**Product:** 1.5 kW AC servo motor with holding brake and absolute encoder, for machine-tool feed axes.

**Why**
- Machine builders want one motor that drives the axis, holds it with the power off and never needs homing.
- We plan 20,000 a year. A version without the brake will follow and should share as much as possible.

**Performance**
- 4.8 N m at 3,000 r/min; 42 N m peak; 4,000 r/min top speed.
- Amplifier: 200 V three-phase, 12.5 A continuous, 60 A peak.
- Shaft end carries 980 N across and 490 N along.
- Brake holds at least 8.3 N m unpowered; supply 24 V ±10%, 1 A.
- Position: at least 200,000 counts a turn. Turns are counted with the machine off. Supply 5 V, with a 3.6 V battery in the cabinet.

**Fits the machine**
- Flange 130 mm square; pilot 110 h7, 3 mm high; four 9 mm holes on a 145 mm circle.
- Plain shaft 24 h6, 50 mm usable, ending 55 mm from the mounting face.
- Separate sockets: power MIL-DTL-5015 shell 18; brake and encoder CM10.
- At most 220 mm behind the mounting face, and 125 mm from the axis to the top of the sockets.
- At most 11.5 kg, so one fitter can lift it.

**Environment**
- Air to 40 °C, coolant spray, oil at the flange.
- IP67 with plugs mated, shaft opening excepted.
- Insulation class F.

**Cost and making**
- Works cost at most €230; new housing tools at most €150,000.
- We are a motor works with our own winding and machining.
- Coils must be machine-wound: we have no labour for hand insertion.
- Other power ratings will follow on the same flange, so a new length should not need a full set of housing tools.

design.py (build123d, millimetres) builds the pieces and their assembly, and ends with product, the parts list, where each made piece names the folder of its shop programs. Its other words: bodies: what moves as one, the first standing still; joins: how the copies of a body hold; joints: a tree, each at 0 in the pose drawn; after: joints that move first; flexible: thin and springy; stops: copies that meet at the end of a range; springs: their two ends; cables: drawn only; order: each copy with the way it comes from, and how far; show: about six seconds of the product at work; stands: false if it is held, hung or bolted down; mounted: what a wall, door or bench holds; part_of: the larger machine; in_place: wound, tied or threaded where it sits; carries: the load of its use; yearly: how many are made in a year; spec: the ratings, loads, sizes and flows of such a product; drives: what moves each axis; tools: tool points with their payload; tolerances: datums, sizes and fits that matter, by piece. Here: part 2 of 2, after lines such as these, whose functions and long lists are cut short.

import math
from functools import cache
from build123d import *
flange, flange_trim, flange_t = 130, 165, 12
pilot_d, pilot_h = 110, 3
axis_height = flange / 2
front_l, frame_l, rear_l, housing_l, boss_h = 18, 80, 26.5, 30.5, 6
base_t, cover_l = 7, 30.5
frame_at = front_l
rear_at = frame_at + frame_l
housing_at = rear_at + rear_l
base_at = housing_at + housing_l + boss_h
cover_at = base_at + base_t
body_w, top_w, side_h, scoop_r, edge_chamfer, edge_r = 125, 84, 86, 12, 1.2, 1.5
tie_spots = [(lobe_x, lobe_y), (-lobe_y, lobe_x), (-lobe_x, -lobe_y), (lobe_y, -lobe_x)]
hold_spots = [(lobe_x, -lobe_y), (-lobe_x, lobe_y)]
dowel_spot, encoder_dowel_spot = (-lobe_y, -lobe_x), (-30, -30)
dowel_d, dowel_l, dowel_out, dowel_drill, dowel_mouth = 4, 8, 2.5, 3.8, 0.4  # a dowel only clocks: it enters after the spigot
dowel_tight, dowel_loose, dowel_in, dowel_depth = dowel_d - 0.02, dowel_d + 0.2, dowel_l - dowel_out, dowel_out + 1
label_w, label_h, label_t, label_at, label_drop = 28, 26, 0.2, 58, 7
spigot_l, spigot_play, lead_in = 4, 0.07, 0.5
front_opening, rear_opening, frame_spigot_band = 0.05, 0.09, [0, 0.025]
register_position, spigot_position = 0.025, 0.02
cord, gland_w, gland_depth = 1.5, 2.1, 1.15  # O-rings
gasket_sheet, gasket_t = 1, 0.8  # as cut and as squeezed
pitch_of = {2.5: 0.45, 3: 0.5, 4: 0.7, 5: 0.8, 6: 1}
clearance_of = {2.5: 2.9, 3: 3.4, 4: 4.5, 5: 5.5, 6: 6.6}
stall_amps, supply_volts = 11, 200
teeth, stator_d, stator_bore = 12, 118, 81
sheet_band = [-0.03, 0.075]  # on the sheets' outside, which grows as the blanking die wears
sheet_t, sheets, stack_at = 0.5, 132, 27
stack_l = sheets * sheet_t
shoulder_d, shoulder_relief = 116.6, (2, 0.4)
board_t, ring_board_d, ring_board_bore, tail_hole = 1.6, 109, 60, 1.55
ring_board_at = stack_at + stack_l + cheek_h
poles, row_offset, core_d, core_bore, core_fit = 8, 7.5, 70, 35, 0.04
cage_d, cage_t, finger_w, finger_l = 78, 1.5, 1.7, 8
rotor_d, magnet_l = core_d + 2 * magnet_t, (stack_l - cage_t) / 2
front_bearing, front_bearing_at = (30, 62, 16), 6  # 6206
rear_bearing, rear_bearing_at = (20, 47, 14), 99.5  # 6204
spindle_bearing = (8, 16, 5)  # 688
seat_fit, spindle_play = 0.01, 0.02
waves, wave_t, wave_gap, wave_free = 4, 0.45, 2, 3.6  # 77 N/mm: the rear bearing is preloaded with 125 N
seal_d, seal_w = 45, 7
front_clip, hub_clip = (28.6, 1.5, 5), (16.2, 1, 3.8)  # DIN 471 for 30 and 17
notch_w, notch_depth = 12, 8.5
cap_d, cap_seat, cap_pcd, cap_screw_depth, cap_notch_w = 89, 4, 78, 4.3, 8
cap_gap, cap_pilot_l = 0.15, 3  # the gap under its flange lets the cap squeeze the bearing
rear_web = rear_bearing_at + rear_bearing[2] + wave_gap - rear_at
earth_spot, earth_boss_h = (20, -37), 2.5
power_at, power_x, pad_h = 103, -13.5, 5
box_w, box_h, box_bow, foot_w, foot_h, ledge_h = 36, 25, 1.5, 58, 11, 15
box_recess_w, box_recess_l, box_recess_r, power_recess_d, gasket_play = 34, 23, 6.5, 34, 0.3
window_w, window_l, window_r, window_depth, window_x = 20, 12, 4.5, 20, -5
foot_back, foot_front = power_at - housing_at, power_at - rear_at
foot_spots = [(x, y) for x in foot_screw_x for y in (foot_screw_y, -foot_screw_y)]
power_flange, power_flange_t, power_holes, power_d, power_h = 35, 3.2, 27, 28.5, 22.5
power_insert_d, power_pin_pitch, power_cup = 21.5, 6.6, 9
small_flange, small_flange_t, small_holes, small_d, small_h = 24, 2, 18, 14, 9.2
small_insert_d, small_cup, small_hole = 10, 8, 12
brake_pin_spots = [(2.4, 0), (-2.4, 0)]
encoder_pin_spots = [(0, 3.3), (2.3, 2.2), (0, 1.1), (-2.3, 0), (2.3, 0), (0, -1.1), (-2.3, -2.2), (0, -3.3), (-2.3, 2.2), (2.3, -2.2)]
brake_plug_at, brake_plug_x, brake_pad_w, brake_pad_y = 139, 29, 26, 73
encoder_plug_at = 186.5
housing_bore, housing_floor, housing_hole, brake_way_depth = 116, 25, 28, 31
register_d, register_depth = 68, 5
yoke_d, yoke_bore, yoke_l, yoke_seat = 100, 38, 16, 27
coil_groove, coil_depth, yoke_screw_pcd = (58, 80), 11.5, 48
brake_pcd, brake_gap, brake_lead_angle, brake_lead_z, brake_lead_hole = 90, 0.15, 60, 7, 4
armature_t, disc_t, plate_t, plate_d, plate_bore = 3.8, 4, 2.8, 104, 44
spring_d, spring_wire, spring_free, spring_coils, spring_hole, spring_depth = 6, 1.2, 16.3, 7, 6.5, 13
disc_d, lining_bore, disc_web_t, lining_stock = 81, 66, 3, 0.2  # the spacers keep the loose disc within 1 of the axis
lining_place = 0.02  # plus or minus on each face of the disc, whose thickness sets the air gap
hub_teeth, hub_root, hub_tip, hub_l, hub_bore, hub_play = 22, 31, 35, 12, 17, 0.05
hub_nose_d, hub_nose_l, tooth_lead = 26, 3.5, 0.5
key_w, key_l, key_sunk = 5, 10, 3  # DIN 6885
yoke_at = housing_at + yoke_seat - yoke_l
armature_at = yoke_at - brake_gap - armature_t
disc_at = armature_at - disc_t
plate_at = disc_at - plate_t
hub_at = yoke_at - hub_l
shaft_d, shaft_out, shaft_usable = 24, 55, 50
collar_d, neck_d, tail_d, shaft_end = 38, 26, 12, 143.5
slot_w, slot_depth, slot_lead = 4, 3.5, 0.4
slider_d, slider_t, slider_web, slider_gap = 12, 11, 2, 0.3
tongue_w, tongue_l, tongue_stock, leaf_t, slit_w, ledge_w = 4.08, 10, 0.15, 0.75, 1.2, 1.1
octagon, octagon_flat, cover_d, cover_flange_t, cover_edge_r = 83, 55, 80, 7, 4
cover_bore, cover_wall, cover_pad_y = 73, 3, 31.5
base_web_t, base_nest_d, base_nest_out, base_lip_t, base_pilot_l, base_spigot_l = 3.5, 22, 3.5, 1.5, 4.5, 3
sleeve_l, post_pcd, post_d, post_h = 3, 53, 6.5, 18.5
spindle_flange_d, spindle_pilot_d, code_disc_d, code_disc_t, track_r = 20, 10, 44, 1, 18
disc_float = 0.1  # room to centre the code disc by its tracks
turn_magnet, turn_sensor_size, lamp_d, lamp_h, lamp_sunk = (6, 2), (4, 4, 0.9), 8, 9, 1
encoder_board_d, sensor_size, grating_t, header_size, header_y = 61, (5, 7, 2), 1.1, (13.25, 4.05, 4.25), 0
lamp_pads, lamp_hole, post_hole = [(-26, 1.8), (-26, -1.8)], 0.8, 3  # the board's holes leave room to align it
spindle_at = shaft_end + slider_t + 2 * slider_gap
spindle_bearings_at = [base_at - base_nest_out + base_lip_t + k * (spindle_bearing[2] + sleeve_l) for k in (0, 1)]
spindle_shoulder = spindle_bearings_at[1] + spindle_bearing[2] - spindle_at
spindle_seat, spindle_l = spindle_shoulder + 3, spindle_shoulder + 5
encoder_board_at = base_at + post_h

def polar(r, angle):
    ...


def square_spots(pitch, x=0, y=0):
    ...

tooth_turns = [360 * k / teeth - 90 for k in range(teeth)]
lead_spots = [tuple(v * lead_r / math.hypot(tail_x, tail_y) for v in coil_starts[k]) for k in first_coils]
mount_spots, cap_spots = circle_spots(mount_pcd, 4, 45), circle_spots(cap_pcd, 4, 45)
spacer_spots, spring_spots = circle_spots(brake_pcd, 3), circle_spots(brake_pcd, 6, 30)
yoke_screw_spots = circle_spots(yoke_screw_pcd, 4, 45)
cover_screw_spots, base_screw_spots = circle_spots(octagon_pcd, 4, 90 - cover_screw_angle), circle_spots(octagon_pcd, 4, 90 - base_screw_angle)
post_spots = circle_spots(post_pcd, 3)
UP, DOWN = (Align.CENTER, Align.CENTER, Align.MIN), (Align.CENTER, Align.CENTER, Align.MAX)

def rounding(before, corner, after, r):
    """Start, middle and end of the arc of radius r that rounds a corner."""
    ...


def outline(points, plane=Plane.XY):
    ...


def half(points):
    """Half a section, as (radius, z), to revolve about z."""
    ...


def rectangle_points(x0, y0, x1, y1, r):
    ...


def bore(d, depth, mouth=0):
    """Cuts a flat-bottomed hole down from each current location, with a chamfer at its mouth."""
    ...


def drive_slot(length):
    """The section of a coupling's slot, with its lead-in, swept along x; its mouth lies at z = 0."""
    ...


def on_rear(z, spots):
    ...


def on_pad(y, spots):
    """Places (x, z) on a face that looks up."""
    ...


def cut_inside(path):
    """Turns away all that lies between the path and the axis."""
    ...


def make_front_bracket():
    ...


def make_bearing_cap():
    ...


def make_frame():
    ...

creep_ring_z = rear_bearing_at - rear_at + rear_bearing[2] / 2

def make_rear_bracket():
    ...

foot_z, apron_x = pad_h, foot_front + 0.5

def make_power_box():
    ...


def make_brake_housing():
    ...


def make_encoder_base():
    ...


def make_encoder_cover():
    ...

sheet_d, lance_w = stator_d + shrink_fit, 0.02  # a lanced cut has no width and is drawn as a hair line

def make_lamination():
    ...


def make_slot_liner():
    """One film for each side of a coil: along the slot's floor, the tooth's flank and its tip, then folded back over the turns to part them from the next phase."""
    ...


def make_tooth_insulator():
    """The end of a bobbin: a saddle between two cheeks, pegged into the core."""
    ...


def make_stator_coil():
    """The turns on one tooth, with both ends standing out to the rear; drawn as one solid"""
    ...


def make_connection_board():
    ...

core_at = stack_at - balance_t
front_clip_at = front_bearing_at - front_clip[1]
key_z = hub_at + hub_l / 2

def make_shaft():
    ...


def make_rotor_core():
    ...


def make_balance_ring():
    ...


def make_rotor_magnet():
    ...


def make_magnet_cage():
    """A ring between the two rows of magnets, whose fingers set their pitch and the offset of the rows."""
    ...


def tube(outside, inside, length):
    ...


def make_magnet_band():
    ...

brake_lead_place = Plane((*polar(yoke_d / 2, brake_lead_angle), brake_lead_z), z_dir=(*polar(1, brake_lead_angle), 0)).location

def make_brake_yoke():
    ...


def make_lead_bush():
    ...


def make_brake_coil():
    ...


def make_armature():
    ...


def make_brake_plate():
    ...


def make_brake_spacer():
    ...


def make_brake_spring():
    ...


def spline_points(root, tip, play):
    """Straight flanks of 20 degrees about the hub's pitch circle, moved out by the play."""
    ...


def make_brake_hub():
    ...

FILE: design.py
def cast_friction_disc():
    step = (disc_t - disc_web_t) / 2
    with BuildPart() as disc:
        front = [(0, step), (lining_bore / 2 - step, step), (lining_bore / 2 + lining_stock, -lining_stock), (disc_d / 2 - 0.1, -lining_stock)]
        revolve(half([*front, (disc_d / 2, disc_t / 2), *[(r, disc_t - z) for r, z in reversed(front)]]), Axis.Z)
        spline = spline_points(hub_root + 0.6, hub_tip + 0.6, hub_play)
        extrude(outline(spline), amount=disc_t, mode=Mode.SUBTRACT)
        # The teeth are pointed toward the hub
        mouth = spline_points(hub_root + 0.6 + 2 * tooth_lead, hub_tip + 0.6 + tooth_lead, hub_play + tooth_lead)
        loft([outline(mouth, Plane.XY.offset(step)), outline(spline, Plane.XY.offset(step + 1.5 * tooth_lead))], ruled=True, mode=Mode.SUBTRACT)
    return disc.part


def make_friction_disc():
    with BuildPart() as disc:
        add(cast_friction_disc())
        Cylinder(disc_d, disc_t, align=UP, mode=Mode.INTERSECT)
    return disc.part


# Encoder

tongue_h = slot_depth - slider_gap


def cast_coupling_slider():
    """On each side of the web stand a stiff tongue, with a ledge that stops the slider, and a leaf.
    The leaf presses the tongue against the wall of its slot, so that there is no backlash when they are hot or worn."""
    flank, half_l, root = tongue_w / 2 + tongue_stock, tongue_l / 2, (slider_t - slider_web) / 2
    leaf_back = leaf_t - tongue_w / 2
    with BuildPart() as side:
        for y0, y1 in ((-flank, leaf_back), (leaf_back + slit_w, flank)):
            extrude(outline(rectangle_points(-half_l, y0, half_l, y1, 0.2), Plane.XY.offset(-root)), amount=root + tongue_h, taper=0.5)
        for y, way in ((tongue_w / 2, 1), (-tongue_w / 2, -1)):
            lead = [(y - way * slot_lead, tongue_h), (y + way * slot_lead, tongue_h), (y + way * slot_lead, tongue_h - 4 * slot_lead)]
            extrude(outline(lead, Plane.YZ), amount=tongue_l, both=True, mode=Mode.SUBTRACT)
        extrude(outline(rectangle_points(0.3 - half_l, flank - 1, half_l - 0.3, tongue_w / 2 + ledge_w, 0.5), Plane.XY.offset(-root)), amount=root, taper=0.5)
    with BuildPart() as slider:
        with Locations((0, 0, slider_t / 2)):
            Cylinder(slider_d / 2, slider_web)
        with Locations(*slider_sides):
            add(side.part)
    return slider.part


slider_sides = [Location((0, 0, 0), (180, 0, 0)), Location((0, 0, slider_t), (0, 0, 90))]


def make_coupling_slider():
    with BuildPart() as slider:
        add(cast_coupling_slider())
        with Locations(*slider_sides):
            with Locations((0, tongue_w / 2 + 1), (0, -tongue_w / 2 - 1)):
                Box(slider_d, 2, tongue_h, align=UP, mode=Mode.SUBTRACT)
    return slider.part


spindle_r = (spindle_bearing[0] - spindle_play) / 2
spindle_front_path = [(spindle_r - 0.3, 0), (spindle_r, lead_in), (spindle_r, spindle_shoulder), (spindle_r + 1, spindle_shoulder), (spindle_r + 1, spindle_shoulder + 1),
                      (spindle_flange_d / 2, spindle_shoulder + 1), (spindle_flange_d / 2, spindle_seat)]
pilot_r = spindle_pilot_d / 2 - disc_float
spindle_rear_path = [(pilot_r - 0.3, spindle_l), (pilot_r, spindle_l - 0.3), (pilot_r, spindle_seat)]


def make_encoder_spindle():
    with BuildPart() as spindle:
        revolve(half([(0, 0), *spindle_front_path, *reversed(spindle_rear_path), (0, spindle_l)]), Axis.Z)
        with Locations((0, 0, spindle_l)):
            bore(turn_magnet[0] + 0.1, turn_magnet[1])
        add(drive_slot(slider_d), rotation=(180, 0, 90), mode=Mode.SUBTRACT)
    return spindle.part


sleeve_d, sleeve_bore = spindle_bearing[1] - 0.1, 13


def make_bearing_sleeve():
    return tube(sleeve_d, sleeve_bore, sleeve_l)


def make_encoder_board():
    with BuildPart() as board:
        Cylinder(encoder_board_d / 2, board_t, align=UP)
        with Locations(*post_spots):
            Hole(post_hole / 2)
        with Locations(*lamp_pads):
            Hole(lamp_hole / 2)
    return board.part


def make_code_disc():
    return tube(code_disc_d, spindle_pilot_d, code_disc_t)


def block(x, y, z):
    with BuildPart() as piece:
        Box(x, y, z, align=UP)
    return piece.part


def make_turn_magnet():
    with BuildPart() as magnet:
        Cylinder(turn_magnet[0] / 2, turn_magnet[1], align=UP)
        chamfer(magnet.edges().filter_by(GeomType.CIRCLE), 0.15)
    return magnet.part


def make_encoder_lamp():
    with BuildPart() as lamp:
        r = lamp_d / 2 - 0.03
        revolve(half([(0, 0), (r, 0), (r, lamp_h - 1.5), (2.4, lamp_h - 1.5), (2.4, lamp_h, 1.2), (0, lamp_h)]), Axis.Z)
    return lamp.part


plug_size, plug_out, plug_key_x, latch_h = (10.5, 5.7, 2.8), 1.5, 3, 0.35


def make_board_socket():
    """Its roof has a keyway and a window for the plug's latch."""
    with BuildPart() as socket:
        Box(*header_size, align=UP)
        with Locations((0, plug_out, header_size[2] / 2)):
            Box(*plug_size, mode=Mode.SUBTRACT)
            with Locations((plug_key_x, 0, plug_size[2] / 2)):
                Box(1, plug_size[1], 0.8, mode=Mode.SUBTRACT)
            with Locations((0, -1.2, 0)):
                Box(2.4, 1.6, header_size[2], align=UP, mode=Mode.SUBTRACT)
    return socket.part


def make_board_plug():
    top = plug_size[2] / 2
    with BuildPart() as plug:
        Box(*plug_size)
        with Locations((plug_key_x, 0, top)):
            Box(1, plug_size[1], 0.8)
        extrude(outline([(-1.9, top), (-0.45, top), (-0.45, top + latch_h), (-0.8, top + latch_h)], Plane.YZ), amount=1, both=True)
    return plug.part


# Gaskets and label

gasket_back, gasket_side = foot_front - box_recess_l + gasket_play, box_recess_w / 2 - gasket_play
box_gasket_points = [(gasket_back, -gasket_side, box_recess_r), (foot_front, -gasket_side, 1), (foot_front, gasket_side, 1), (gasket_back, gasket_side, box_recess_r)]
box_gasket_window = rectangle_points(window_x - window_l / 2, -window_w / 2, window_x + window_l / 2, window_w / 2, window_r)
small_gasket_points = rectangle_points(-small_flange / 2, -small_flange / 2, small_flange / 2, small_flange / 2, 3)
label_points = rectangle_points(-label_w / 2, -label_h / 2, label_w / 2, label_h / 2, 2)
power_gasket_d, power_gasket_hole = power_recess_d - 2 * gasket_play, 27


def make_box_gasket():
    with BuildPart() as piece:
        extrude(outline(box_gasket_points), amount=gasket_sheet)
        extrude(outline(box_gasket_window), amount=gasket_sheet, mode=Mode.SUBTRACT)
    return piece.part


def make_power_gasket():
    return tube(power_gasket_d, power_gasket_hole, gasket_sheet)


def make_small_gasket():
    with BuildPart() as piece:
        extrude(outline(small_gasket_points), amount=gasket_sheet)
        Hole(small_hole / 2)
        with Locations(*square_spots(small_holes)):
            Hole(clearance_of[2.5] / 2)
    return piece.part


def make_label():
    with BuildPart() as label:
        extrude(outline(label_points), amount=label_t)
    return label.part


# Receptacles: z up from the underside of the flange, x to the front

def make_power_shell():
    """Its 1 1/8-18 thread is drawn as plain ridges"""
    r, thread_pitch = power_d / 2, 25.4 / 18
    crests = [p for k in range(10) for p in ((r, 7.5 + k * thread_pitch), (r - 0.5, 7.5 + (k + 0.5) * thread_pitch))]
    with BuildPart() as shell:
        with BuildSketch():
            RectangleRounded(power_flange, power_flange, 3.5)
        extrude(amount=power_flange_t)
        revolve(half([(0, -5), (12, -5), (12, 0), (r - 0.9, 0), (r - 0.9, 6.7), *crests, (r - 0.2, power_h - 0.8), (r - 0.8, power_h), (0, power_h)]), Axis.Z)
        cut_inside([(power_insert_d / 2, -5), (power_insert_d / 2, 8), (12, 8), (12, power_h)])
        with Locations((11.6, 0, 8)):
            Box(1.8, 1.6, power_h - 9, align=UP)
        with Locations(*on_rear(power_flange_t, square_spots(power_holes))):
            bore(3.2, power_flange_t)
    return shell.part


def make_small_shell():
    r = small_d / 2
    with BuildPart() as shell:
        extrude(outline(small_gasket_points), amount=small_flange_t)
        revolve(half([(0, -5), (5.7, -5), (5.7, 0), (r + 0.6, 0), (r + 0.6, 5), (r, 5.6), (r, small_h - 0.3), (r - 0.3, small_h), (0, small_h)]), Axis.Z)
        cut_inside([(small_insert_d / 2, -5), (small_insert_d / 2, 3.5), (5.8, 3.5), (5.8, small_h)])
        # Key inside, and the two lugs of the one-touch lock
        with Locations((-5.5, 0, 3.5)):
            Box(1.4, 1.6, small_h - 4, align=UP)
        for turn in (-35, 145):
            revolve(Rot(0, 0, turn) * half([(r - 0.2, 4), (r + 1.2, 4), (r + 1.2, 6.8), (r - 0.2, 7.8)]), Axis.Z, 70)
        with Locations(*on_rear(small_flange_t, square_spots(small_holes))):
            bore(2.7, small_flange_t)
    return shell.part


def insert(d, height, spots, pin_d):
    with BuildPart() as piece:
        with BuildSketch(Plane.XY.offset(-5)):
            Circle(d / 2)
            with Locations(*spots):
                Circle(pin_d / 2, mode=Mode.SUBTRACT)
        extrude(amount=5 + height)
    return piece.part


def contact(d, cup, height):
    with BuildPart() as pin:
        revolve(half([(0, -cup), (d / 2, -cup), (d / 2, height, 0.45 * d), (0, height)]), Axis.Z)
    return pin.part


# Standard parts

def socket_screw(d, length, washer=0, washer_d=None):
    """ISO 4762; with a washer, that is captive and the origin lies under it."""
    head, key = {3: (5.5, 2.5), 4: (7, 3), 5: (8.5, 4), 6: (10, 5)}[d]
    with BuildPart() as screw:
        revolve(half([(0, washer - length), (0.4 * d, washer - length), (d / 2, washer - length + 0.1 * d), (d / 2, washer), (head / 2, washer), (head / 2, washer + 0.9 * d),
                      (head / 2 - 0.08 * d, washer + d), (0, washer + d)]), Axis.Z)
        if washer:
            Cylinder(washer_d / 2, washer, align=UP)
        with BuildSketch(Plane.XY.offset(washer + d)):
            RegularPolygon(key / 2, 6, major_radius=False)
        extrude(amount=-0.55 * d, mode=Mode.SUBTRACT)
    return screw.part


def pan_screw(d, length, washer=0):
    """ISO 7045; with a washer, that is captive and the origin lies under it."""
    head, high, washer_d = {2.5: (5, 2.1, 6), 3: (5.6, 2.4, 7), 4: (8, 3.1, 8.4)}[d]
    with BuildPart() as screw:
        revolve(half([(0, washer - length), (0.4 * d, washer - length), (d / 2, washer - length + 0.1 * d), (d / 2, washer), (head / 2, washer), (head / 2, washer + high, 0.55 * high), (0, washer + high)]), Axis.Z)
        if washer:
            Cylinder(washer_d / 2, washer / 2, align=UP)
            Cylinder(head / 2 - 0.2, washer, align=UP)
        with BuildSketch(Plane.XY.offset(washer + high)):
            Rectangle(d, 0.25 * d)
            Rectangle(0.25 * d, d)
        extrude(amount=-0.6 * high, mode=Mode.SUBTRACT)
    return screw.part


def bearing_ring(size, outer):
    """The outer ring with its raceway and seals, or the inner ring with its row of balls drawn as one round band"""
    inside, outside, width = size
    split_d, ball_r = inside + 0.32 * (outside - inside), 0.14 * (outside - inside)
    with BuildPart() as ring:
        add(tube(outside, split_d + 0.6, width) if outer else tube(split_d, inside, width))
        if outer:
            chamfer(ring.edges().filter_by(GeomType.CIRCLE).sort_by(SortBy.RADIUS)[-2:], 0.3)
        with Locations((0, 0, width / 2)):
            Torus((inside + outside) / 4, ball_r + 0.03 * outer, mode=Mode.SUBTRACT if outer else Mode.ADD)
    return ring.part


def circlip(groove_d, thickness, lug):
    r = groove_d / 2
    with BuildPart() as clip:
        with BuildSketch():
            with Locations((0, -0.14 * lug)):
                Circle(r + 0.55 * lug)
            with Locations((0, r + lug / 2 - 0.6)):
                RectangleRounded(2.2 * lug, lug, lug / 3)
            Circle(r, mode=Mode.SUBTRACT)
            Rectangle(0.3 * lug, 2 * groove_d, align=(Align.CENTER, Align.MIN), mode=Mode.SUBTRACT)
            with Locations((0.65 * lug, r + 0.4 * lug), (-0.65 * lug, r + 0.4 * lug)):
                Circle(0.2 * lug, mode=Mode.SUBTRACT)
        extrude(amount=thickness)
    return clip.part


def o_ring(d):
    with BuildPart() as ring:
        Torus((d + cord) / 2, cord / 2)
    return ring.part


def make_lip_seal():
    """Its lip looks along z, toward the machine's oil."""
    r, outside = front_bearing[0] / 2, seal_d / 2
    with BuildPart() as seal:
        revolve(half([(r + 0.1, 0), (outside, 0), (outside, seal_w - 0.5), (outside - 0.5, seal_w), (outside - 1.8, seal_w), (outside - 1.8, 1.8), (r + 2.2, 1.8),
                      (r + 2.2, seal_w - 1), (r + 0.8, seal_w - 1), (r - 0.2, seal_w - 2.2), (r + 0.9, 1.8)]), Axis.Z)
    return seal.part


def make_wave_washer():
    """Squeezed from its free height, and drawn 0.1 into the bearing and into the bracket."""
    rise = wave_gap + 0.2 - wave_t
    rims = [Edge.make_spline([Vector(*polar(r, a), rise * (1 - math.cos(math.radians(waves * a))) / 2 - 0.1) for a in range(0, 360, 9)], periodic=True) for r in (19.5, 23)]
    with BuildPart() as washer:
        add(Solid.extrude(Face.make_surface_from_curves(*rims), (0, 0, wave_t)))
    return washer.part


def make_spring_washer():
    """DIN 127 B for M6, pressed flat."""
    with BuildPart() as washer:
        add(tube(11.8, 6.1, 1.6))
        Box(0.6, 12, 4, align=(Align.CENTER, Align.MIN, Align.CENTER), mode=Mode.SUBTRACT)
    return washer.part


def make_key():
    with BuildPart() as key:
        with BuildSketch():
            SlotOverall(key_l, key_w, rotation=90)
        extrude(amount=key_w)
    return key.part


def make_dowel():
    with BuildPart() as dowel:
        Cylinder(dowel_d / 2, dowel_l, align=UP)
        chamfer(dowel.edges().filter_by(GeomType.CIRCLE), 0.3)
    return dowel.part


terminal_t, terminal_l, terminal_turn = 0.8, 14, 35


def make_earth_terminal():
    with BuildPart() as terminal:
        with BuildSketch():
            Circle(4.2)
            Rectangle(terminal_l - 4, 3.6, align=(Align.MIN, Align.CENTER))
            Circle(2.15, mode=Mode.SUBTRACT)
        extrude(amount=-terminal_t)
        with BuildSketch(Plane.YZ.offset(terminal_l)):
            with Locations((0, -1.9)):
                Circle(1.9)
        extrude(amount=-6)
    return terminal.part


# Places in the product

MOTOR = Plane((0, 0, axis_height), x_dir=(0, -1, 0), z_dir=(-1, 0, 0)).location


def at(station, spot=(0, 0), turn=0):
    return MOTOR * Pos(*spot, station) * Rot(0, 0, turn)


def facing_front(station, spot=(0, 0), turn=0):
    return at(station, spot, turn) * Rot(0, 180, 0)


def point(x, y, station):
    return [-station, -x, axis_height + y]


def on_top(station, x, y):
    return Pos(*point(x, y, station))


box_place = on_top(power_at, power_x, flange / 2)
power_place = box_place * Pos(0, 0, box_h)
brake_place = on_top(brake_plug_at, brake_plug_x, brake_pad_y + gasket_t)
encoder_place = on_top(encoder_plug_at, 0, octagon / 2 + gasket_t)
squeezed = Pos(0, 0, -(gasket_sheet + gasket_t) / 2)
earth_at = rear_at + rear_web - earth_boss_h
header_at = encoder_board_at + board_t
stack_middle = stack_at + stack_l / 2
dowel_places = [at(frame_at - dowel_out, dowel_spot), *[at(station - dowel_in, dowel_spot) for station in (rear_at, housing_at)], at(base_at - dowel_in, encoder_dowel_spot)]

if __name__ == "__main__":
    lamination, insulator, liner, coil, magnet = make_lamination(), make_tooth_insulator(), make_slot_liner(), make_stator_coil(), make_rotor_magnet()
    balance_ring, spring, spacer, dowel = make_balance_ring(), make_brake_spring(), make_brake_spacer(), make_dowel()
    small_gasket, small_shell, frame_ring = make_small_gasket(), make_small_shell(), o_ring(stator_d)
    spindle_inner, spindle_outer = bearing_ring(spindle_bearing, False), bearing_ring(spindle_bearing, True)
    power_pin, brake_pin, encoder_pin = contact(2.4, power_cup, 19), contact(1.4, small_cup, 7), contact(0.9, small_cup, 7)
    front_screw, tie_bolt, washer, hold_screw = socket_screw(6, 20), socket_screw(6, 70), make_spring_washer(), socket_screw(5, 35, 1, 9)
    cap_screw, yoke_screw, plate_screw, base_screw, box_screw = socket_screw(4, 10), socket_screw(4, 12), socket_screw(4, 20), socket_screw(3, 14, 1.5, 6.5), socket_screw(3, 12, 1, 5.6)
    power_screw, cover_screw, small_screw, board_screw = socket_screw(3, 10, 1, 6.5), pan_screw(3, 14, 1.3), pan_screw(2.5, 8), pan_screw(2.5, 6)
    assembly = Compound(children=[
        at(0) * make_front_bracket(),  # Front bracket-1
        at(-pilot_h) * make_bearing_cap(),  # Bearing cap-1
        at(frame_at) * make_frame(),  # Frame-1
        at(rear_at) * make_rear_bracket(),  # Rear bracket-1
        at(housing_at) * make_brake_housing(),  # Brake housing-1
        at(base_at) * make_encoder_base(),  # Encoder base-1
        at(cover_at) * make_encoder_cover(),  # Encoder cover-1
        box_place * make_power_box(),  # Power box-1
        Pos(*point(body_w / 2, -label_drop, label_at)) * Rot(90, 0, 0) * make_label(),  # Label-1
        *[at(stack_at + k * sheet_t) * lamination for k in range(sheets)],  # Lamination
        *[facing_front(stack_at, turn=turn) * insulator for turn in tooth_turns],  # Tooth insulator
        *[at(stack_at + stack_l, turn=turn) * insulator for turn in tooth_turns],  # Tooth insulator
        *[place(stack_middle, turn=turn) * liner for place in (at, facing_front) for turn in tooth_turns],  # Slot liner
        *[at(stack_middle, turn=turn) * coil for turn in tooth_turns],  # Stator coil
        at(ring_board_at) * make_connection_board(),  # Connection board-1
        at(0) * make_shaft(),  # Shaft-1
        at(core_at) * make_rotor_core(),  # Rotor core-1
        *[at(station) * balance_ring for station in (core_at, stack_at + stack_l)],  # Balance ring
        at(stack_at + magnet_l) * make_magnet_cage(),  # Magnet cage-1
        *[at(stack_at + row * (magnet_l + cage_t), turn=360 * k / poles + row * row_offset) * magnet for row in (0, 1) for k in range(poles)],  # Rotor magnet
        at(core_at) * make_magnet_band(),  # Magnet band-1
        at(front_bearing_at) * bearing_ring(front_bearing, False),  # Front bearing inner ring-1
        at(front_bearing_at) * bearing_ring(front_bearing, True),  # Front bearing outer ring-1
        at(rear_bearing_at) * bearing_ring(rear_bearing, False),  # Rear bearing inner ring-1
        at(rear_bearing_at) * bearing_ring(rear_bearing, True),  # Rear bearing outer ring-1
        at(front_clip_at) * circlip(*front_clip),  # Bearing circlip-1
        at(rear_bearing_at + rear_bearing[2]) * make_wave_washer(),  # Wave washer-1
        facing_front(seal_w - pilot_h) * make_lip_seal(),  # Lip seal-1
        at(yoke_at) * make_brake_yoke(),  # Brake yoke-1
        at(yoke_at + 0.7) * make_brake_coil(),  # Brake coil-1
        at(yoke_at) * brake_lead_place * make_lead_bush(),  # Lead bush-1
        at(armature_at) * make_armature(),  # Armature-1
        at(disc_at) * make_friction_disc(),  # Friction disc-1
        at(plate_at) * make_brake_plate(),  # Brake plate-1
        *[at(disc_at, spot) * spacer for spot in spacer_spots],  # Brake spacer
        *[at(yoke_at - brake_gap, spot) * spring for spot in spring_spots],  # Brake spring
        at(hub_at) * make_brake_hub(),  # Brake hub-1
        at(0) * on_pad(hub_bore / 2 - key_sunk, [(0, key_z)])[0] * make_key(),  # Key-1
        at(yoke_at) * circlip(*hub_clip),  # Hub circlip-1
        at(shaft_end + slider_gap) * make_coupling_slider(),  # Coupling slider-1
        at(spindle_at) * make_encoder_spindle(),  # Encoder spindle-1
        *[at(station) * spindle_inner for station in spindle_bearings_at],  # Spindle bearing inner ring
        *[at(station) * spindle_outer for station in spindle_bearings_at],  # Spindle bearing outer ring
        at(spindle_bearings_at[1] - sleeve_l) * make_bearing_sleeve(),  # Bearing sleeve-1
        at(spindle_at + spindle_seat) * make_code_disc(),  # Code disc-1
        at(spindle_at + spindle_l - turn_magnet[1]) * make_turn_magnet(),  # Turn magnet-1
        at(base_at + base_web_t - lamp_sunk, (-track_r, 0)) * make_encoder_lamp(),  # Encoder lamp-1
        at(encoder_board_at) * make_encoder_board(),  # Encoder board-1
        facing_front(encoder_board_at, (-track_r, 0)) * block(*sensor_size),  # Optical sensor-1
        facing_front(encoder_board_at - sensor_size[2], (-track_r, 0)) * block(*sensor_size[:2], grating_t),  # Grating-1
        facing_front(encoder_board_at) * block(*turn_sensor_size),  # Turn sensor-1
        at(header_at, (0, header_y)) * make_board_socket(),  # Board socket-1
        at(header_at + header_size[2] / 2, (0, header_y + plug_out)) * make_board_plug(),  # Board plug-1
        at(cap_seat - cap_gap + gland_depth / 2) * o_ring(front_bearing[1]),  # Cap O-ring-1
        *[at(station) * frame_ring for station in (frame_at + gland_depth / 2, rear_at - gland_depth / 2)],  # Frame O-ring
        at(rear_at + creep_ring_z) * o_ring(rear_bearing[1]),  # Bearing O-ring-1
        at(housing_at + gland_depth / 2) * o_ring(housing_bore),  # Housing O-ring-1
        at(base_at - gland_depth / 2) * o_ring(register_d),  # Base O-ring-1
        at(cover_at + gland_depth / 2) * o_ring(cover_bore),  # Cover O-ring-1
        box_place * Pos(0, 0, foot_z) * squeezed * make_box_gasket(),  # Box gasket-1
        power_place * squeezed * make_power_gasket(),  # Power gasket-1
        *[place * squeezed * small_gasket for place in (brake_place, encoder_place)],  # Small gasket
        power_place * make_power_shell(),  # Power receptacle-1
        power_place * insert(power_insert_d, 7, square_spots(power_pin_pitch), 2.4),  # Power insert-1
        *[power_place * Pos(*spot) * power_pin for spot in square_spots(power_pin_pitch)],  # Power contact
        brake_place * small_shell,  # Brake receptacle-1
        brake_place * insert(small_insert_d, 3, brake_pin_spots, 1.4),  # Brake insert-1
        *[brake_place * Pos(*spot) * brake_pin for spot in brake_pin_spots],  # Brake contact
        encoder_place * small_shell,  # Encoder receptacle-1
        encoder_place * insert(small_insert_d, 3, encoder_pin_spots, 0.9),  # Encoder insert-1
        *[encoder_place * Pos(*spot) * encoder_pin for spot in encoder_pin_spots],  # Encoder contact
        at(earth_at, earth_spot, terminal_turn) * make_earth_terminal(),  # Earth terminal-1
        facing_front(earth_at - terminal_t, earth_spot) * pan_screw(4, 8, 1.6),  # Earth screw-1
        *[place * dowel for place in dowel_places],  # Dowel
        *[facing_front(notch_depth, spot) * front_screw for spot in tie_spots],  # Front screw
        *[facing_front(cap_screw_depth - pilot_h, spot) * cap_screw for spot in cap_spots],  # Cap screw
        *[at(housing_at, spot) * hold_screw for spot in hold_spots],  # Bracket screw
        *[at(housing_at + housing_l, spot) * washer for spot in tie_spots],  # Tie washer
        *[at(housing_at + housing_l + 1.6, spot) * tie_bolt for spot in tie_spots],  # Tie bolt
        *[facing_front(plate_at, spot) * plate_screw for spot in spacer_spots],  # Plate screw
        *[at(base_at - register_depth, spot) * yoke_screw for spot in yoke_screw_spots],  # Yoke screw
        *[at(cover_at, spot) * base_screw for spot in base_screw_spots],  # Base screw
        *[at(cover_at + cover_flange_t, spot) * cover_screw for spot in cover_screw_spots],  # Cover screw
        *[at(header_at, spot) * board_screw for spot in post_spots],  # Board screw
        *[box_place * Pos(*spot, foot_h) * box_screw for spot in foot_spots],  # Box screw
        *[power_place * Pos(*spot, power_flange_t) * power_screw for spot in square_spots(power_holes)],  # Power screw
        *[place * Pos(*spot, small_flange_t) * small_screw for place in (brake_place, encoder_place) for spot in square_spots(small_holes)],  # Receptacle screw
    ])


# Leads

def lead(d, finish, corners):
    """A wire along straight runs between places (x, y, station), bent at each corner to 3.2 diameters."""
    places = [Vector(*point(*corner)) for corner in corners]
    ways = [(b - a).normalized() for a, b in zip(places, places[1:])]
    stops = [(places[0], ways[0])]
    for k in range(1, len(places) - 1):
        start, _, end = rounding(*places[k - 1:k + 2], 3.2 * d)
        stops += [(start, ways[k - 1]), (end, ways[k])]
    stops.append((places[-1], ways[-1]))
    return {"d": d, "finish": finish, "through": [["frame", [round(v, 2) for v in place], [round(v, 3) for v in way]] for place, way in stops]}


def to_cup(station, x, cup_y, pin, drop):
    """The last two places of a wire that rises into a receptacle's solder cup."""
    return [(x - pin[1], cup_y - drop, station - pin[0]), (x - pin[1], cup_y, station - pin[0])]


def power_lead(colour, start, run, plane, pin):
    """From its start, along a run that lies in one plane, then up through the window."""
    x = power_x - pin[1]
    return lead(2.2, f"{colour} plastic", [start, *[(*spot, plane) for spot in run], (x, 51, plane - 1.3), (x, flange / 2 + 6, power_at + 2.7 - pin[0] / 2),
                                           *to_cup(power_at, power_x, power_cup_y, pin, 2.5)])


# The leads of each receptacle lie in a loop, whose slack lets it be lifted out for soldering, or the encoder's cover be taken off
power_cup_y = flange / 2 + box_h - power_cup
brake_cup_y, encoder_cup_y = brake_pad_y + gasket_t - small_cup, octagon / 2 + gasket_t - small_cup
w_pin, earth_pin, v_pin, u_pin = square_spots(power_pin_pitch)
u_spot, v_spot, w_spot = lead_spots
lead_face, near_plane, far_plane = ring_board_at + board_t, earth_at - 1.8, earth_at + 0.7
left_loop, right_return = [(-35.5, -5), (-52.5, -5), (-47.5, 24.5), (-32, 42)], [(46, 27), (22, 48)]
earth_barrel, earth_bend = [[a + b for a, b in zip(earth_spot, polar(length, terminal_turn))] for length in (terminal_l, 2 * terminal_l)]
power_leads = [power_lead("red", (*u_spot, lead_face), [u_spot, (25, 25), (35.5, -2), (52.5, -2), *right_return], far_plane, u_pin),
               power_lead("white", (*v_spot, lead_face), [v_spot, (-30, 21), *left_loop], far_plane, v_pin),
               power_lead("black", (*w_spot, lead_face), [w_spot, *left_loop], near_plane, w_pin),
               power_lead("green", (*earth_barrel, near_plane), [earth_bend, (53, 2), *right_return], near_plane, earth_pin)]


def brake_lead(colour, side, back, pin):
    """Out through the grommet, round the yoke to one side and back, then up to the receptacle."""
    station, loop_r = yoke_at + brake_lead_z - 0.8 * side, yoke_d / 2 + 4.9
    turn = polar(loop_r, brake_lead_angle + 24 * side)
    return lead(1.2, colour, [(*polar(coil_groove[1] / 2 - 0.1, brake_lead_angle), station), (*polar(loop_r, brake_lead_angle), station), (*turn, station), (*turn, station - 8.5),
                              back, *to_cup(brake_plug_at, brake_plug_x, brake_cup_y, pin, 4)])


brake_leads = [brake_lead("yellow plastic", side, back, pin) for side, back, pin in zip((1, -1), ((27.5, 45.5, 136.6), (32, 43, 137.5)), brake_pin_spots)]
plug_y, plug_station, loop_station = header_y + plug_out + plug_size[1] / 2, header_at + header_size[2] / 2, cover_at + cover_l - cover_wall - 3.5
encoder_leads = [lead(0.7, f"{colour} plastic", [(x, plug_y, plug_station), (x, 15 - x, plug_station), (19 - x, 15 - x, loop_station - 3), (19 - x, x - 17, loop_station),
                                                 (x, x - 17, loop_station), (x, 14, loop_station), *to_cup(encoder_plug_at, 0, encoder_cup_y, pin, 5)])
                 for x, colour, pin in zip([1.25 * (k - 3.5) for k in range(8)], ("red", "black", "orange", "blue", "violet", "brown", "white", "green"), encoder_pin_spots)]
lamp_leads = [lead(0.6, colour, [(-track_r - math.sqrt((lamp_d / 2) ** 2 - y * y), y, base_at + base_web_t + 4), (x, y, base_at + base_web_t + 4), (x, y, encoder_board_at)])
              for colour, (x, y) in zip(("red plastic", "black plastic"), lamp_pads)]


# The product

def copies(name, count, first=1):
    return [f"{name}-{k}" for k in range(first, first + count)]


def made(name, material, finish):
    return {name: {"folder": name.lower().replace(" ", "_"), "material": material, "finish": finish}}


def sems(name, d, length, washer, finish="zinc steel"):
    """A screw with its captive washers."""
    return {"bought": f"{name} M{d}x{length} with captive spring washer (SEMS)", "material": "steel", "finish": finish,
            "threads": [{"male": True, "d": d, "pitch": pitch_of[d], "from": [0, 0, 0], "to": [0, 0, washer - length]}]}


def bearing(name, kind, size, grams):
    return {f"{name} {ring} ring": {"bought": "ball bearing {}, {} x {} x {}".format(kind, *size), "material": "bearing steel 100Cr6", "finish": "steel", "grams": grams / 2}
            for ring in ("inner", "outer")}


def put(names, way=None, travel=30):
    names = [names] if isinstance(names, str) else names
    return {"put": names, "from": way, "travel": travel} if way else {"put": names}


FRONT, REAR, ABOVE = [1, 0, 0], [-1, 0, 0], [0, 0, 1]
brake_lead_way = [0, *polar(1, 180 - brake_lead_angle)]
BLACK = "#303035 paint"  # the mounting face, the joint faces and the seats of screw heads are masked, so that all housings are earthed
laminations, insulators, coils, magnets = copies("Lamination", sheets), copies("Tooth insulator", 2 * teeth), copies("Stator coil", teeth), copies("Rotor magnet", 2 * poles)
liners = copies("Slot liner", 2 * teeth)
power_unit = "receptacle CE05-2A18-10PD, 4 contacts, 250 V 23 A"
brake_unit, encoder_unit = "receptacle CM10-R2P, 2 contacts, 200 V 10 A", "receptacle CM10-R10P, 10 contacts, 200 V 3 A"

product = {
    "name": "AC servo motor, 1.5 kW, with brake",
    "yearly": 20000,
    "pieces": {
        **made("Front bracket", "aluminium A356", BLACK), **made("Bearing cap", "aluminium A380", "aluminium"),
        **made("Frame", "aluminium 6063-T6", BLACK), **made("Rear bracket", "aluminium A356", BLACK),
        **made("Brake housing", "aluminium A356", BLACK), **made("Power box", "aluminium A380", BLACK),
        **made("Encoder base", "aluminium A380", BLACK), **made("Encoder cover", "aluminium A380", BLACK),
        **made("Label", "PET", "#d8d8d0 plastic"),  # its print, which is not drawn, includes the hot-surface sign
        **made("Lamination", "electrical steel M400-50A", "steel"), **made("Tooth insulator", "PBT-GF30 V0", "white plastic"),
        **made("Slot liner", "PET", "#efe6c8 plastic"),  # aramid-faced polyester film (NMN), class F
        **made("Magnet cage", "PBT-GF30", "black plastic"),
        **made("Connection board", "FR4", "green plastic"), **made("Encoder board", "FR4", "green plastic"),
        **made("Shaft", "steel C45", "steel"), **made("Rotor core", "steel C45", "steel"), **made("Balance ring", "stainless steel 304", "stainless steel"),
        **made("Brake yoke", "mild steel S235", "zinc steel"), **made("Armature", "mild steel S235", "blackened steel"),
        **made("Brake plate", "mild steel S235", "blackened steel"),
        **made("Friction disc", "bakelite", "#5a4632 plastic"),  # phenolic brake lining with aramid fibre, static friction 0.35 or more on steel
        **made("Brake spacer", "sintered steel", "steel"), **made("Brake hub", "sintered steel", "steel"), **made("Brake spring", "spring steel", "steel"),

        **made("Coupling slider", "PPS-GF40", "#6b5a3c plastic"),  # the sliding grade, with PTFE, and greased
        **made("Encoder spindle", "stainless steel 303", "stainless steel"),
        **made("Bearing sleeve", "aluminium 6061-T6", "aluminium"),
        **made("Box gasket", "rubber NBR", "black rubber"), **made("Power gasket", "rubber NBR", "black rubber"), **made("Small gasket", "rubber NBR", "black rubber"),
        "Stator coil": {"bought": "enamelled copper wire 1.25 mm, grade 2, class F, 26 turns", "material": "copper", "finish": "copper", "grams": 52},
        "Rotor magnet": {"bought": "NdFeB arc magnet N42UH, nickel plated", "material": "NdFeB", "finish": "nickel", "grams": 23.5},
        "Magnet band": {"bought": "glass-fibre banding yarn, resin coated", "material": "glass fibre", "finish": "#c9c08a plastic", "grams": 10},
        "Brake coil": {"bought": "enamelled copper wire 0.335 mm, 685 turns, taped: brake coil 24 V 20 W", "material": "copper", "finish": "copper", "grams": 130},
        **bearing("Front bearing", "6206-2RS", front_bearing, 200), **bearing("Rear bearing", "6204-2RS", rear_bearing, 106), **bearing("Spindle bearing", "688-ZZ", spindle_bearing, 4),
        "Bearing circlip": {"bought": "circlip DIN 471 30x1.5", "material": "spring steel", "finish": "blackened steel", "flexible": True},
        "Hub circlip": {"bought": "circlip DIN 471 17x1", "material": "spring steel", "finish": "blackened steel", "flexible": True},
        "Wave washer": {"bought": f"wave spring washer 46 x 39 x {wave_t} for a 6204 bearing, {waves} waves, free height {wave_free}, 125 N at {wave_gap}", "material": "spring steel", "finish": "blackened steel", "flexible": True},
        "Lip seal": {"bought": "shaft seal 30 x 45 x 7", "material": "rubber NBR", "finish": "black rubber", "grams": 9},
        "Lead bush": {"bought": "sleeve grommet 4 x 3 x 10", "material": "silicone", "finish": "black rubber"},
        "Key": {"bought": "parallel key DIN 6885 A 5x5x10", "material": "steel C45", "finish": "steel"},
        "Code disc": {"bought": "glass code disc, 18 bit absolute, 44 x 10 x 1", "material": "glass", "finish": "clear"},
        "Grating": {"bought": "glass index grating 5 x 7", "material": "glass", "finish": "clear"},
        "Optical sensor": {"bought": "photodiode array encoder chip, 18 bit, 5 V, rated to 125 C", "finish": "black plastic", "grams": 0.2},
        "Turn sensor": {"bought": "Hall turn counter chip, 3.6 V battery, rated to 125 C", "finish": "black plastic", "grams": 0.1},
        "Encoder lamp": {"bought": "infrared LED with collimator lens, 1.5 V 20 mA", "finish": "brass", "grams": 1},
        "Turn magnet": {"bought": "NdFeB sensor magnet N35SH, 6 x 2, two poles, diametrically magnetised", "material": "NdFeB", "finish": "nickel", "grams": 0.4},
        "Board socket": {"bought": "header JST SM08B-GHS-TB, 8 contacts, 50 V 1 A", "material": "PA6", "finish": "white plastic"},
        "Board plug": {"bought": "plug JST GHR-08V-S, 8 contacts, 50 V 1 A", "material": "PA6", "finish": "white plastic"},
        "Cap O-ring": {"bought": "ORING 62x1.5"}, "Frame O-ring": {"bought": "ORING 118x1.5"}, "Housing O-ring": {"bought": "ORING 116x1.5"},
        "Base O-ring": {"bought": "ORING 68x1.5"}, "Cover O-ring": {"bought": "ORING 73x1.5"}, "Bearing O-ring": {"bought": "ORING 47x1.5"},
        "Power receptacle": {"bought": power_unit, "material": "zinc", "finish": "nickel"},
        "Power insert": {"bought": power_unit, "material": "PBT-GF30 V0", "finish": "black plastic"},
        "Power contact": {"bought": power_unit, "material": "brass", "finish": "brass"},
        "Brake receptacle": {"bought": brake_unit, "material": "zinc", "finish": "nickel"},
        "Brake insert": {"bought": brake_unit, "material": "PBT-GF30 V0", "finish": "black plastic"},
        "Brake contact": {"bought": brake_unit, "material": "brass", "finish": "brass"},
        "Encoder receptacle": {"bought": encoder_unit, "material": "zinc", "finish": "nickel"},
        "Encoder insert": {"bought": encoder_unit, "material": "PBT-GF30 V0", "finish": "black plastic"},
        "Encoder contact": {"bought": encoder_unit, "material": "brass", "finish": "brass"},
        "Earth terminal": {"bought": "crimp ring terminal 2-4 for the earth lead", "material": "copper", "finish": "tin"},
        "Earth screw": sems("pan head screw", 4, 8, 1.6), "Bracket screw": sems("socket cap screw", 5, 35, 1, "blackened steel"),
        "Cover screw": sems("pan head screw", 3, 14, 1.3, "nickel"), "Power screw": sems("socket cap screw", 3, 10, 1, "nickel"),
        "Dowel": {"bought": "ISO2338 4x8"},
        "Tie washer": {"bought": "spring lock washer DIN 127 B 6", "material": "spring steel", "finish": "zinc steel"},
        "Front screw": {"bought": "ISO4762 M6x20", "finish": "blackened steel"}, "Tie bolt": {"bought": "ISO4762 M6x70", "finish": "blackened steel"},
        "Cap screw": {"bought": "ISO4762 M4x10", "finish": "blackened steel"}, "Plate screw": {"bought": "ISO4762 M4x20"}, "Yoke screw": {"bought": "ISO4762 M4x12"},
        "Base screw": sems("socket cap screw", 3, 14, 1.5, "blackened steel"), "Box screw": sems("socket cap screw", 3, 12, 1, "blackened steel"),
        "Board screw": {"bought": "ISO7045 M2.5x6"}, "Receptacle screw": {"bought": "ISO7045 M2.5x8", "finish": "nickel"},
    },
    # The friction disc also floats along its hub, and the coupling slider slides in its slots; both are counted with the rotor
    "bodies": {
        "frame": ["Frame-1"],
        "rotor": ["Shaft-1", "Rotor core-1", *copies("Balance ring", 2), *magnets, "Magnet cage-1", "Magnet band-1", "Front bearing inner ring-1", "Rear bearing inner ring-1", "Bearing circlip-1",
                  "Key-1", "Brake hub-1", "Hub circlip-1", "Friction disc-1", "Coupling slider-1", "Encoder spindle-1", *copies("Spindle bearing inner ring", 2), "Code disc-1", "Turn magnet-1"],
        "armature": ["Armature-1"],
    },
    # Screws without a spring washer go in with thread locker, and the stator is dipped in varnish; these films are left out
    "joins": [
        *[[a, b, "weld"] for a, b in zip(laminations, laminations[1:])],  # laser seams in the notches behind the teeth, and after winding in the notch at the ring's seam
        # The first sheets lie over the relief at the frame's shoulder, and hang on their welds
        *[[sheet, "Frame-1", "press"] for sheet in laminations[round(shoulder_relief[0] / sheet_t):]],  # the frame is heated to 180 C and shrunk on
        *[[coil, piece, "tie"] for coil, piece in zip(4 * coils, insulators + liners)],  # wound on
        *[[coil, "Connection board-1", "solder"] for coil in coils],
        ["Rotor core-1", "Shaft-1", "press"],  # heated and shrunk on
        *[[piece, "Rotor core-1", "glue"] for piece in (*copies("Balance ring", 2), "Magnet cage-1", *magnets)],
        *[["Magnet band-1", ring, "tie"] for ring in copies("Balance ring", 2)],
        ["Front bearing inner ring-1", "Shaft-1", "press"], ["Rear bearing inner ring-1", "Shaft-1", "press"],
        ["Bearing circlip-1", "Shaft-1", "snap"], ["Hub circlip-1", "Shaft-1", "snap"],  # spread with pliers
        ["Lip seal-1", "Bearing cap-1", "press"],  # its rubber rim is 0.3 oversize as sold, and is drawn as fitted
        ["Brake coil-1", "Brake yoke-1", "glue"], ["Lead bush-1", "Brake yoke-1", "glue"],  # potted together
        ["Dowel-1", "Frame-1", "press"], ["Dowel-2", "Frame-1", "press"], ["Dowel-3", "Rear bracket-1", "press"], ["Dowel-4", "Brake housing-1", "press"],
        # Both 688s are slip fits, bonded with retaining compound. Their outer rings stand solid on lip and sleeve. While the spindle's bond cures,
        # it stands on its rear end and a weight of 1 kg lies on the front inner ring, which leaves the pair preloaded with 10 N
        *[[ring, "Encoder base-1", "glue"] for ring in copies("Spindle bearing outer ring", 2)],
        *[[ring, "Encoder spindle-1", "glue"] for ring in copies("Spindle bearing inner ring", 2)],
        ["Code disc-1", "Encoder spindle-1", "glue"], ["Turn magnet-1", "Encoder spindle-1", "glue"], ["Encoder lamp-1", "Encoder base-1", "glue"],
        ["Optical sensor-1", "Encoder board-1", "solder"], ["Turn sensor-1", "Encoder board-1", "solder"], ["Grating-1", "Optical sensor-1", "glue"], ["Board socket-1", "Encoder board-1", "solder"],
        ["Board plug-1", "Board socket-1", "snap"], ["Label-1", "Frame-1", "glue"],
    ],
    "joints": [
        # The brake coil pulls the armature back against its springs; it is no axis of the controller, and has no drive listed
        {"name": "brake", "type": "slide", "on": "frame", "moves": "armature", "at": point(0, 0, armature_at), "axis": REAR, "range": [0, brake_gap]},
        {"name": "shaft", "type": "hinge", "on": "frame", "moves": "rotor", "at": point(0, 0, 0), "axis": FRONT, "after": {"brake": brake_gap}},
    ],
    "stops": [{"joint": "brake", "at": 0, "between": ["Armature-1", "Friction disc-1"]}, {"joint": "brake", "at": brake_gap, "between": ["Armature-1", "Brake yoke-1"]}],
    "springs": [{"copy": name, "from": ["armature", point(*spot, yoke_at - brake_gap)], "to": ["frame", point(*spot, yoke_at + spring_depth)]}
                for name, spot in zip(copies("Brake spring", 6), spring_spots)],
    "drives": [{"joint": "shaft", "by": ["Stator coil-1", "Rotor magnet-1"], "rated": 4.8, "peak": 42, "speed": 4000 * 6, "brake": True}],  # all twelve coils and sixteen magnets
    "tools": [{"on": "Shaft-1", "at": point(0, 0, -shaft_out), "payload_kg": 100}],
    # Supply rails, all from the amplifier's cabinet, which holds their fuses and the motor's overload trip, and whose stop button cuts the first two:
    #   200 V three-phase, 11 A at stall and 53 A peak: power receptacle, three 2 mm2 leads, connection board, twelve coils in star; earth lead to the rear bracket
    #   24 V 0.8 A from the brake relay: brake receptacle, two leads, brake coil
    #   5 V 0.1 A and a 3.6 V battery: encoder receptacle, eight wires with the request and data pairs, plug, encoder board; from there two leads to the lamp
    "cables": [*power_leads, *brake_leads, *encoder_leads, *lamp_leads],
    # Leads are soldered and drawn through as their pieces go in, those to the power receptacle in a glass-fibre sleeve
    "order": [
        # The stack is opened out straight at its hinges to be wound. Then the liners' flaps are folded, and it is closed round a mandrel and welded; it is drawn closed throughout
        {"group": "stator", "steps": [
            put(laminations[0]), *[put(sheet, REAR, 5) for sheet in laminations[1:]], put(liners[:teeth], REAR, 80), put(liners[teeth:], REAR, 80),
            put(insulators[:teeth], FRONT, 12), put(insulators[teeth:], REAR, 12), {"put": coils, "in_place": "wound"}, put("Connection board-1", REAR, 10)]},
        {"group": "cap", "steps": [put("Bearing cap-1"), put("Lip seal-1", FRONT, 12)]},
        # The magnets are bonded unmagnetised; the rotor is balanced and magnetised once it is banded
        {"group": "rotor", "steps": [
            put("Shaft-1"), put("Rotor core-1", REAR, 130), put("Magnet cage-1", REAR, 100), put(magnets[:poles], FRONT, 120), put("Balance ring-1", FRONT, 90), put(magnets[poles:], REAR, 100),
            put("Balance ring-2", REAR, 60), {"put": ["Magnet band-1"], "in_place": "wound"}, put(["Rear bearing inner ring-1", "Rear bearing outer ring-1"], REAR, 55),
            put("Front bracket-1", FRONT, 85), put(["Front bearing inner ring-1", "Front bearing outer ring-1"], FRONT, 85), put("Bearing circlip-1", FRONT, 70),
            put("Cap O-ring-1", FRONT, 70), put("@cap", FRONT, 70), put(copies("Cap screw", 4), FRONT, 20)]},
        {"group": "bracket", "steps": [
            put("Rear bracket-1"), put("Earth terminal-1", FRONT), put("Earth screw-1", FRONT), put("Wave washer-1", FRONT), put("Bearing O-ring-1", FRONT), put("Dowel-3", REAR, 15)]},
        # The disc is centred on a plug while the plate is screwed down, and the springs keep it so. The brake goes on unpowered, the shaft being turned until the teeth drop in
        {"group": "brake", "steps": [
            put("Brake yoke-1"), put("Lead bush-1", brake_lead_way, 15), put("Brake coil-1", FRONT, 15),
            put(copies("Brake spring", 6), FRONT, 15), put(copies("Brake spacer", 3), FRONT, 15), put("Armature-1", FRONT, 15),
            put("Friction disc-1", FRONT, 15), put("Brake plate-1", FRONT, 15), put(copies("Plate screw", 3), FRONT)]},
        {"group": "housing", "steps": [
            put("Brake housing-1"), put("@brake", FRONT, 40), put(copies("Yoke screw", 4), REAR, 20), put("Dowel-4", REAR, 15), put("Small gasket-1", ABOVE, 10),
            put(["Brake receptacle-1", "Brake insert-1", *copies("Brake contact", 2)], ABOVE, 15), put(copies("Receptacle screw", 4), ABOVE, 15)]},
        {"group": "board", "steps": [put("Encoder board-1"), put("Optical sensor-1", FRONT, 5), put("Turn sensor-1", FRONT, 5), put("Board socket-1", REAR, 8), put("Grating-1", FRONT, 5)]},
        # On the running spindle, the disc is centred by its tracks to 0.002 under a microscope and fixed with UV adhesive. The board is shifted for the best signal,
        # then screwed down and locked with adhesive, and the controller stores the error that is left, measured against a master encoder
        {"group": "encoder", "steps": [
            put("Encoder base-1"), put(["Spindle bearing inner ring-1", "Spindle bearing outer ring-1"], REAR), put("Bearing sleeve-1", REAR),
            put(["Spindle bearing inner ring-2", "Spindle bearing outer ring-2"], REAR), put("Encoder spindle-1", REAR, 35), put("Encoder lamp-1", REAR),
            put("Code disc-1", REAR, 12), put("Turn magnet-1", REAR, 8), put("@board", REAR, 15), put(copies("Board screw", 3), REAR, 12)]},
        # The encoder's harness is soldered to its receptacle on the bench, and its plug passes through the hole in the cover
        {"group": "cover", "steps": [
            put("Encoder cover-1"), put("Small gasket-2", ABOVE, 10), put(["Encoder receptacle-1", "Encoder insert-1", *copies("Encoder contact", 10)], ABOVE, 15),
            put(copies("Receptacle screw", 4, 5), ABOVE, 15)]},
        # The stator is lowered on a mandrel with a blade in one slot's mouth, which clocks it to the frame's dowel hole
        put("Frame-1"), put("@stator", REAR, 90), put("Dowel-1", FRONT, 15), put("Dowel-2", REAR, 15),
        put("Frame O-ring-1", FRONT, 10), put("@rotor", FRONT, 140), put(copies("Front screw", 4), FRONT),
        put("Frame O-ring-2", REAR, 60), put("@bracket", REAR, 60), put(copies("Bracket screw", 2), REAR, 45),
        {"put": ["Key-1"], "path": [[0, 0, 4], [-30, 0, 0]]}, put("Brake hub-1", REAR), put("Hub circlip-1", REAR, 20),
        put("Housing O-ring-1", REAR), put("@housing", REAR, 40), put(copies("Tie washer", 4), REAR, 12), put(copies("Tie bolt", 4), REAR, 80),
        # The spindle's slot is turned into line with the slider's tongue. With the encoder on, direct current aligns the rotor, and the offset is stored
        put("Coupling slider-1", REAR), put("Base O-ring-1", REAR, 10), put("@encoder", REAR, 20), put(copies("Base screw", 4), REAR),
        put("Board plug-1", ABOVE, 45), put("Cover O-ring-1", REAR), put("@cover", REAR), put(copies("Cover screw", 4), REAR, 45),
        put("Box gasket-1", ABOVE, 15), put("Power box-1", ABOVE), put(copies("Box screw", 4), ABOVE),
        put("Power gasket-1", ABOVE, 10), put(["Power receptacle-1", "Power insert-1", *copies("Power contact", 4)], ABOVE, 15), put(copies("Power screw", 4), ABOVE),
        put("Label-1", [0, -1, 0], 10),
    ],
    "show": [
        {"move": {"brake": brake_gap}, "seconds": 0.5}, {"move": {"shaft": 1080}, "seconds": 2.5}, {"move": {"shaft": 900}, "seconds": 0.8},
        {"move": {"shaft": 0}, "seconds": 2}, {"move": {"brake": 0}, "seconds": 0.5},
    ],
    "tolerances": {
        "Frame": {"features": [{"at": [stator_d / 2, 0, z], "size": "H7", "position": register_position} for z in (spigot_l / 2, frame_l / 2)]},
        "Front bracket": {"features": [{"at": [(stator_d + front_opening) / 2, 0, front_l + spigot_l / 2], "size": frame_spigot_band, "position": spigot_position},
                                       {"at": [pilot_d / 2, 0, -pilot_h / 2], "size": "h7"}]},
        "Rear bracket": {"features": [{"at": [(stator_d + rear_opening) / 2, 0, -spigot_l / 2], "size": frame_spigot_band, "position": spigot_position}]},
        "Lamination": {"features": [{"at": [*polar(sheet_d / 2, 90 / teeth), sheet_t / 2], "size": sheet_band}]},
        "Shaft": {"features": [{"at": [(core_bore + core_fit) / 2, 0, stack_middle], "size": "js6", "ra": 0.8}, {"at": [shaft_d / 2, 0, -shaft_out / 2], "size": "h6"}]},
        "Friction disc": {"features": [{"at": [(disc_d + lining_bore) / 4, 0, z], "place": lining_place} for z in (0, disc_t)]},
    },
    "carries": [{"on": ["Shaft-1"], "newtons": 980}],
    "stands": False, "mounted": ["Front bracket-1"], "part_of": "feed axis of a machine tool",
    "spec": {
        "size": [shaft_out + cover_at + cover_l, flange, axis_height + 112.5], "grams": 10300, "volts": supply_volts, "watts": 1500,
        "ip": 67,  # only with the three plugs mated, and not where the shaft comes out
        "mates": [["Front bracket-1", "PCD 145"]],
        "loads": [{"on": "Shaft-1", "newtons": 980, "way": [0, 0, -1], "at": point(0, 0, -shaft_out)}, {"on": "Shaft-1", "newtons": 490, "way": REAR, "at": point(0, 0, -shaft_out)},
                  {"joint": "shaft", "newton_metres": 42}],
    },
}
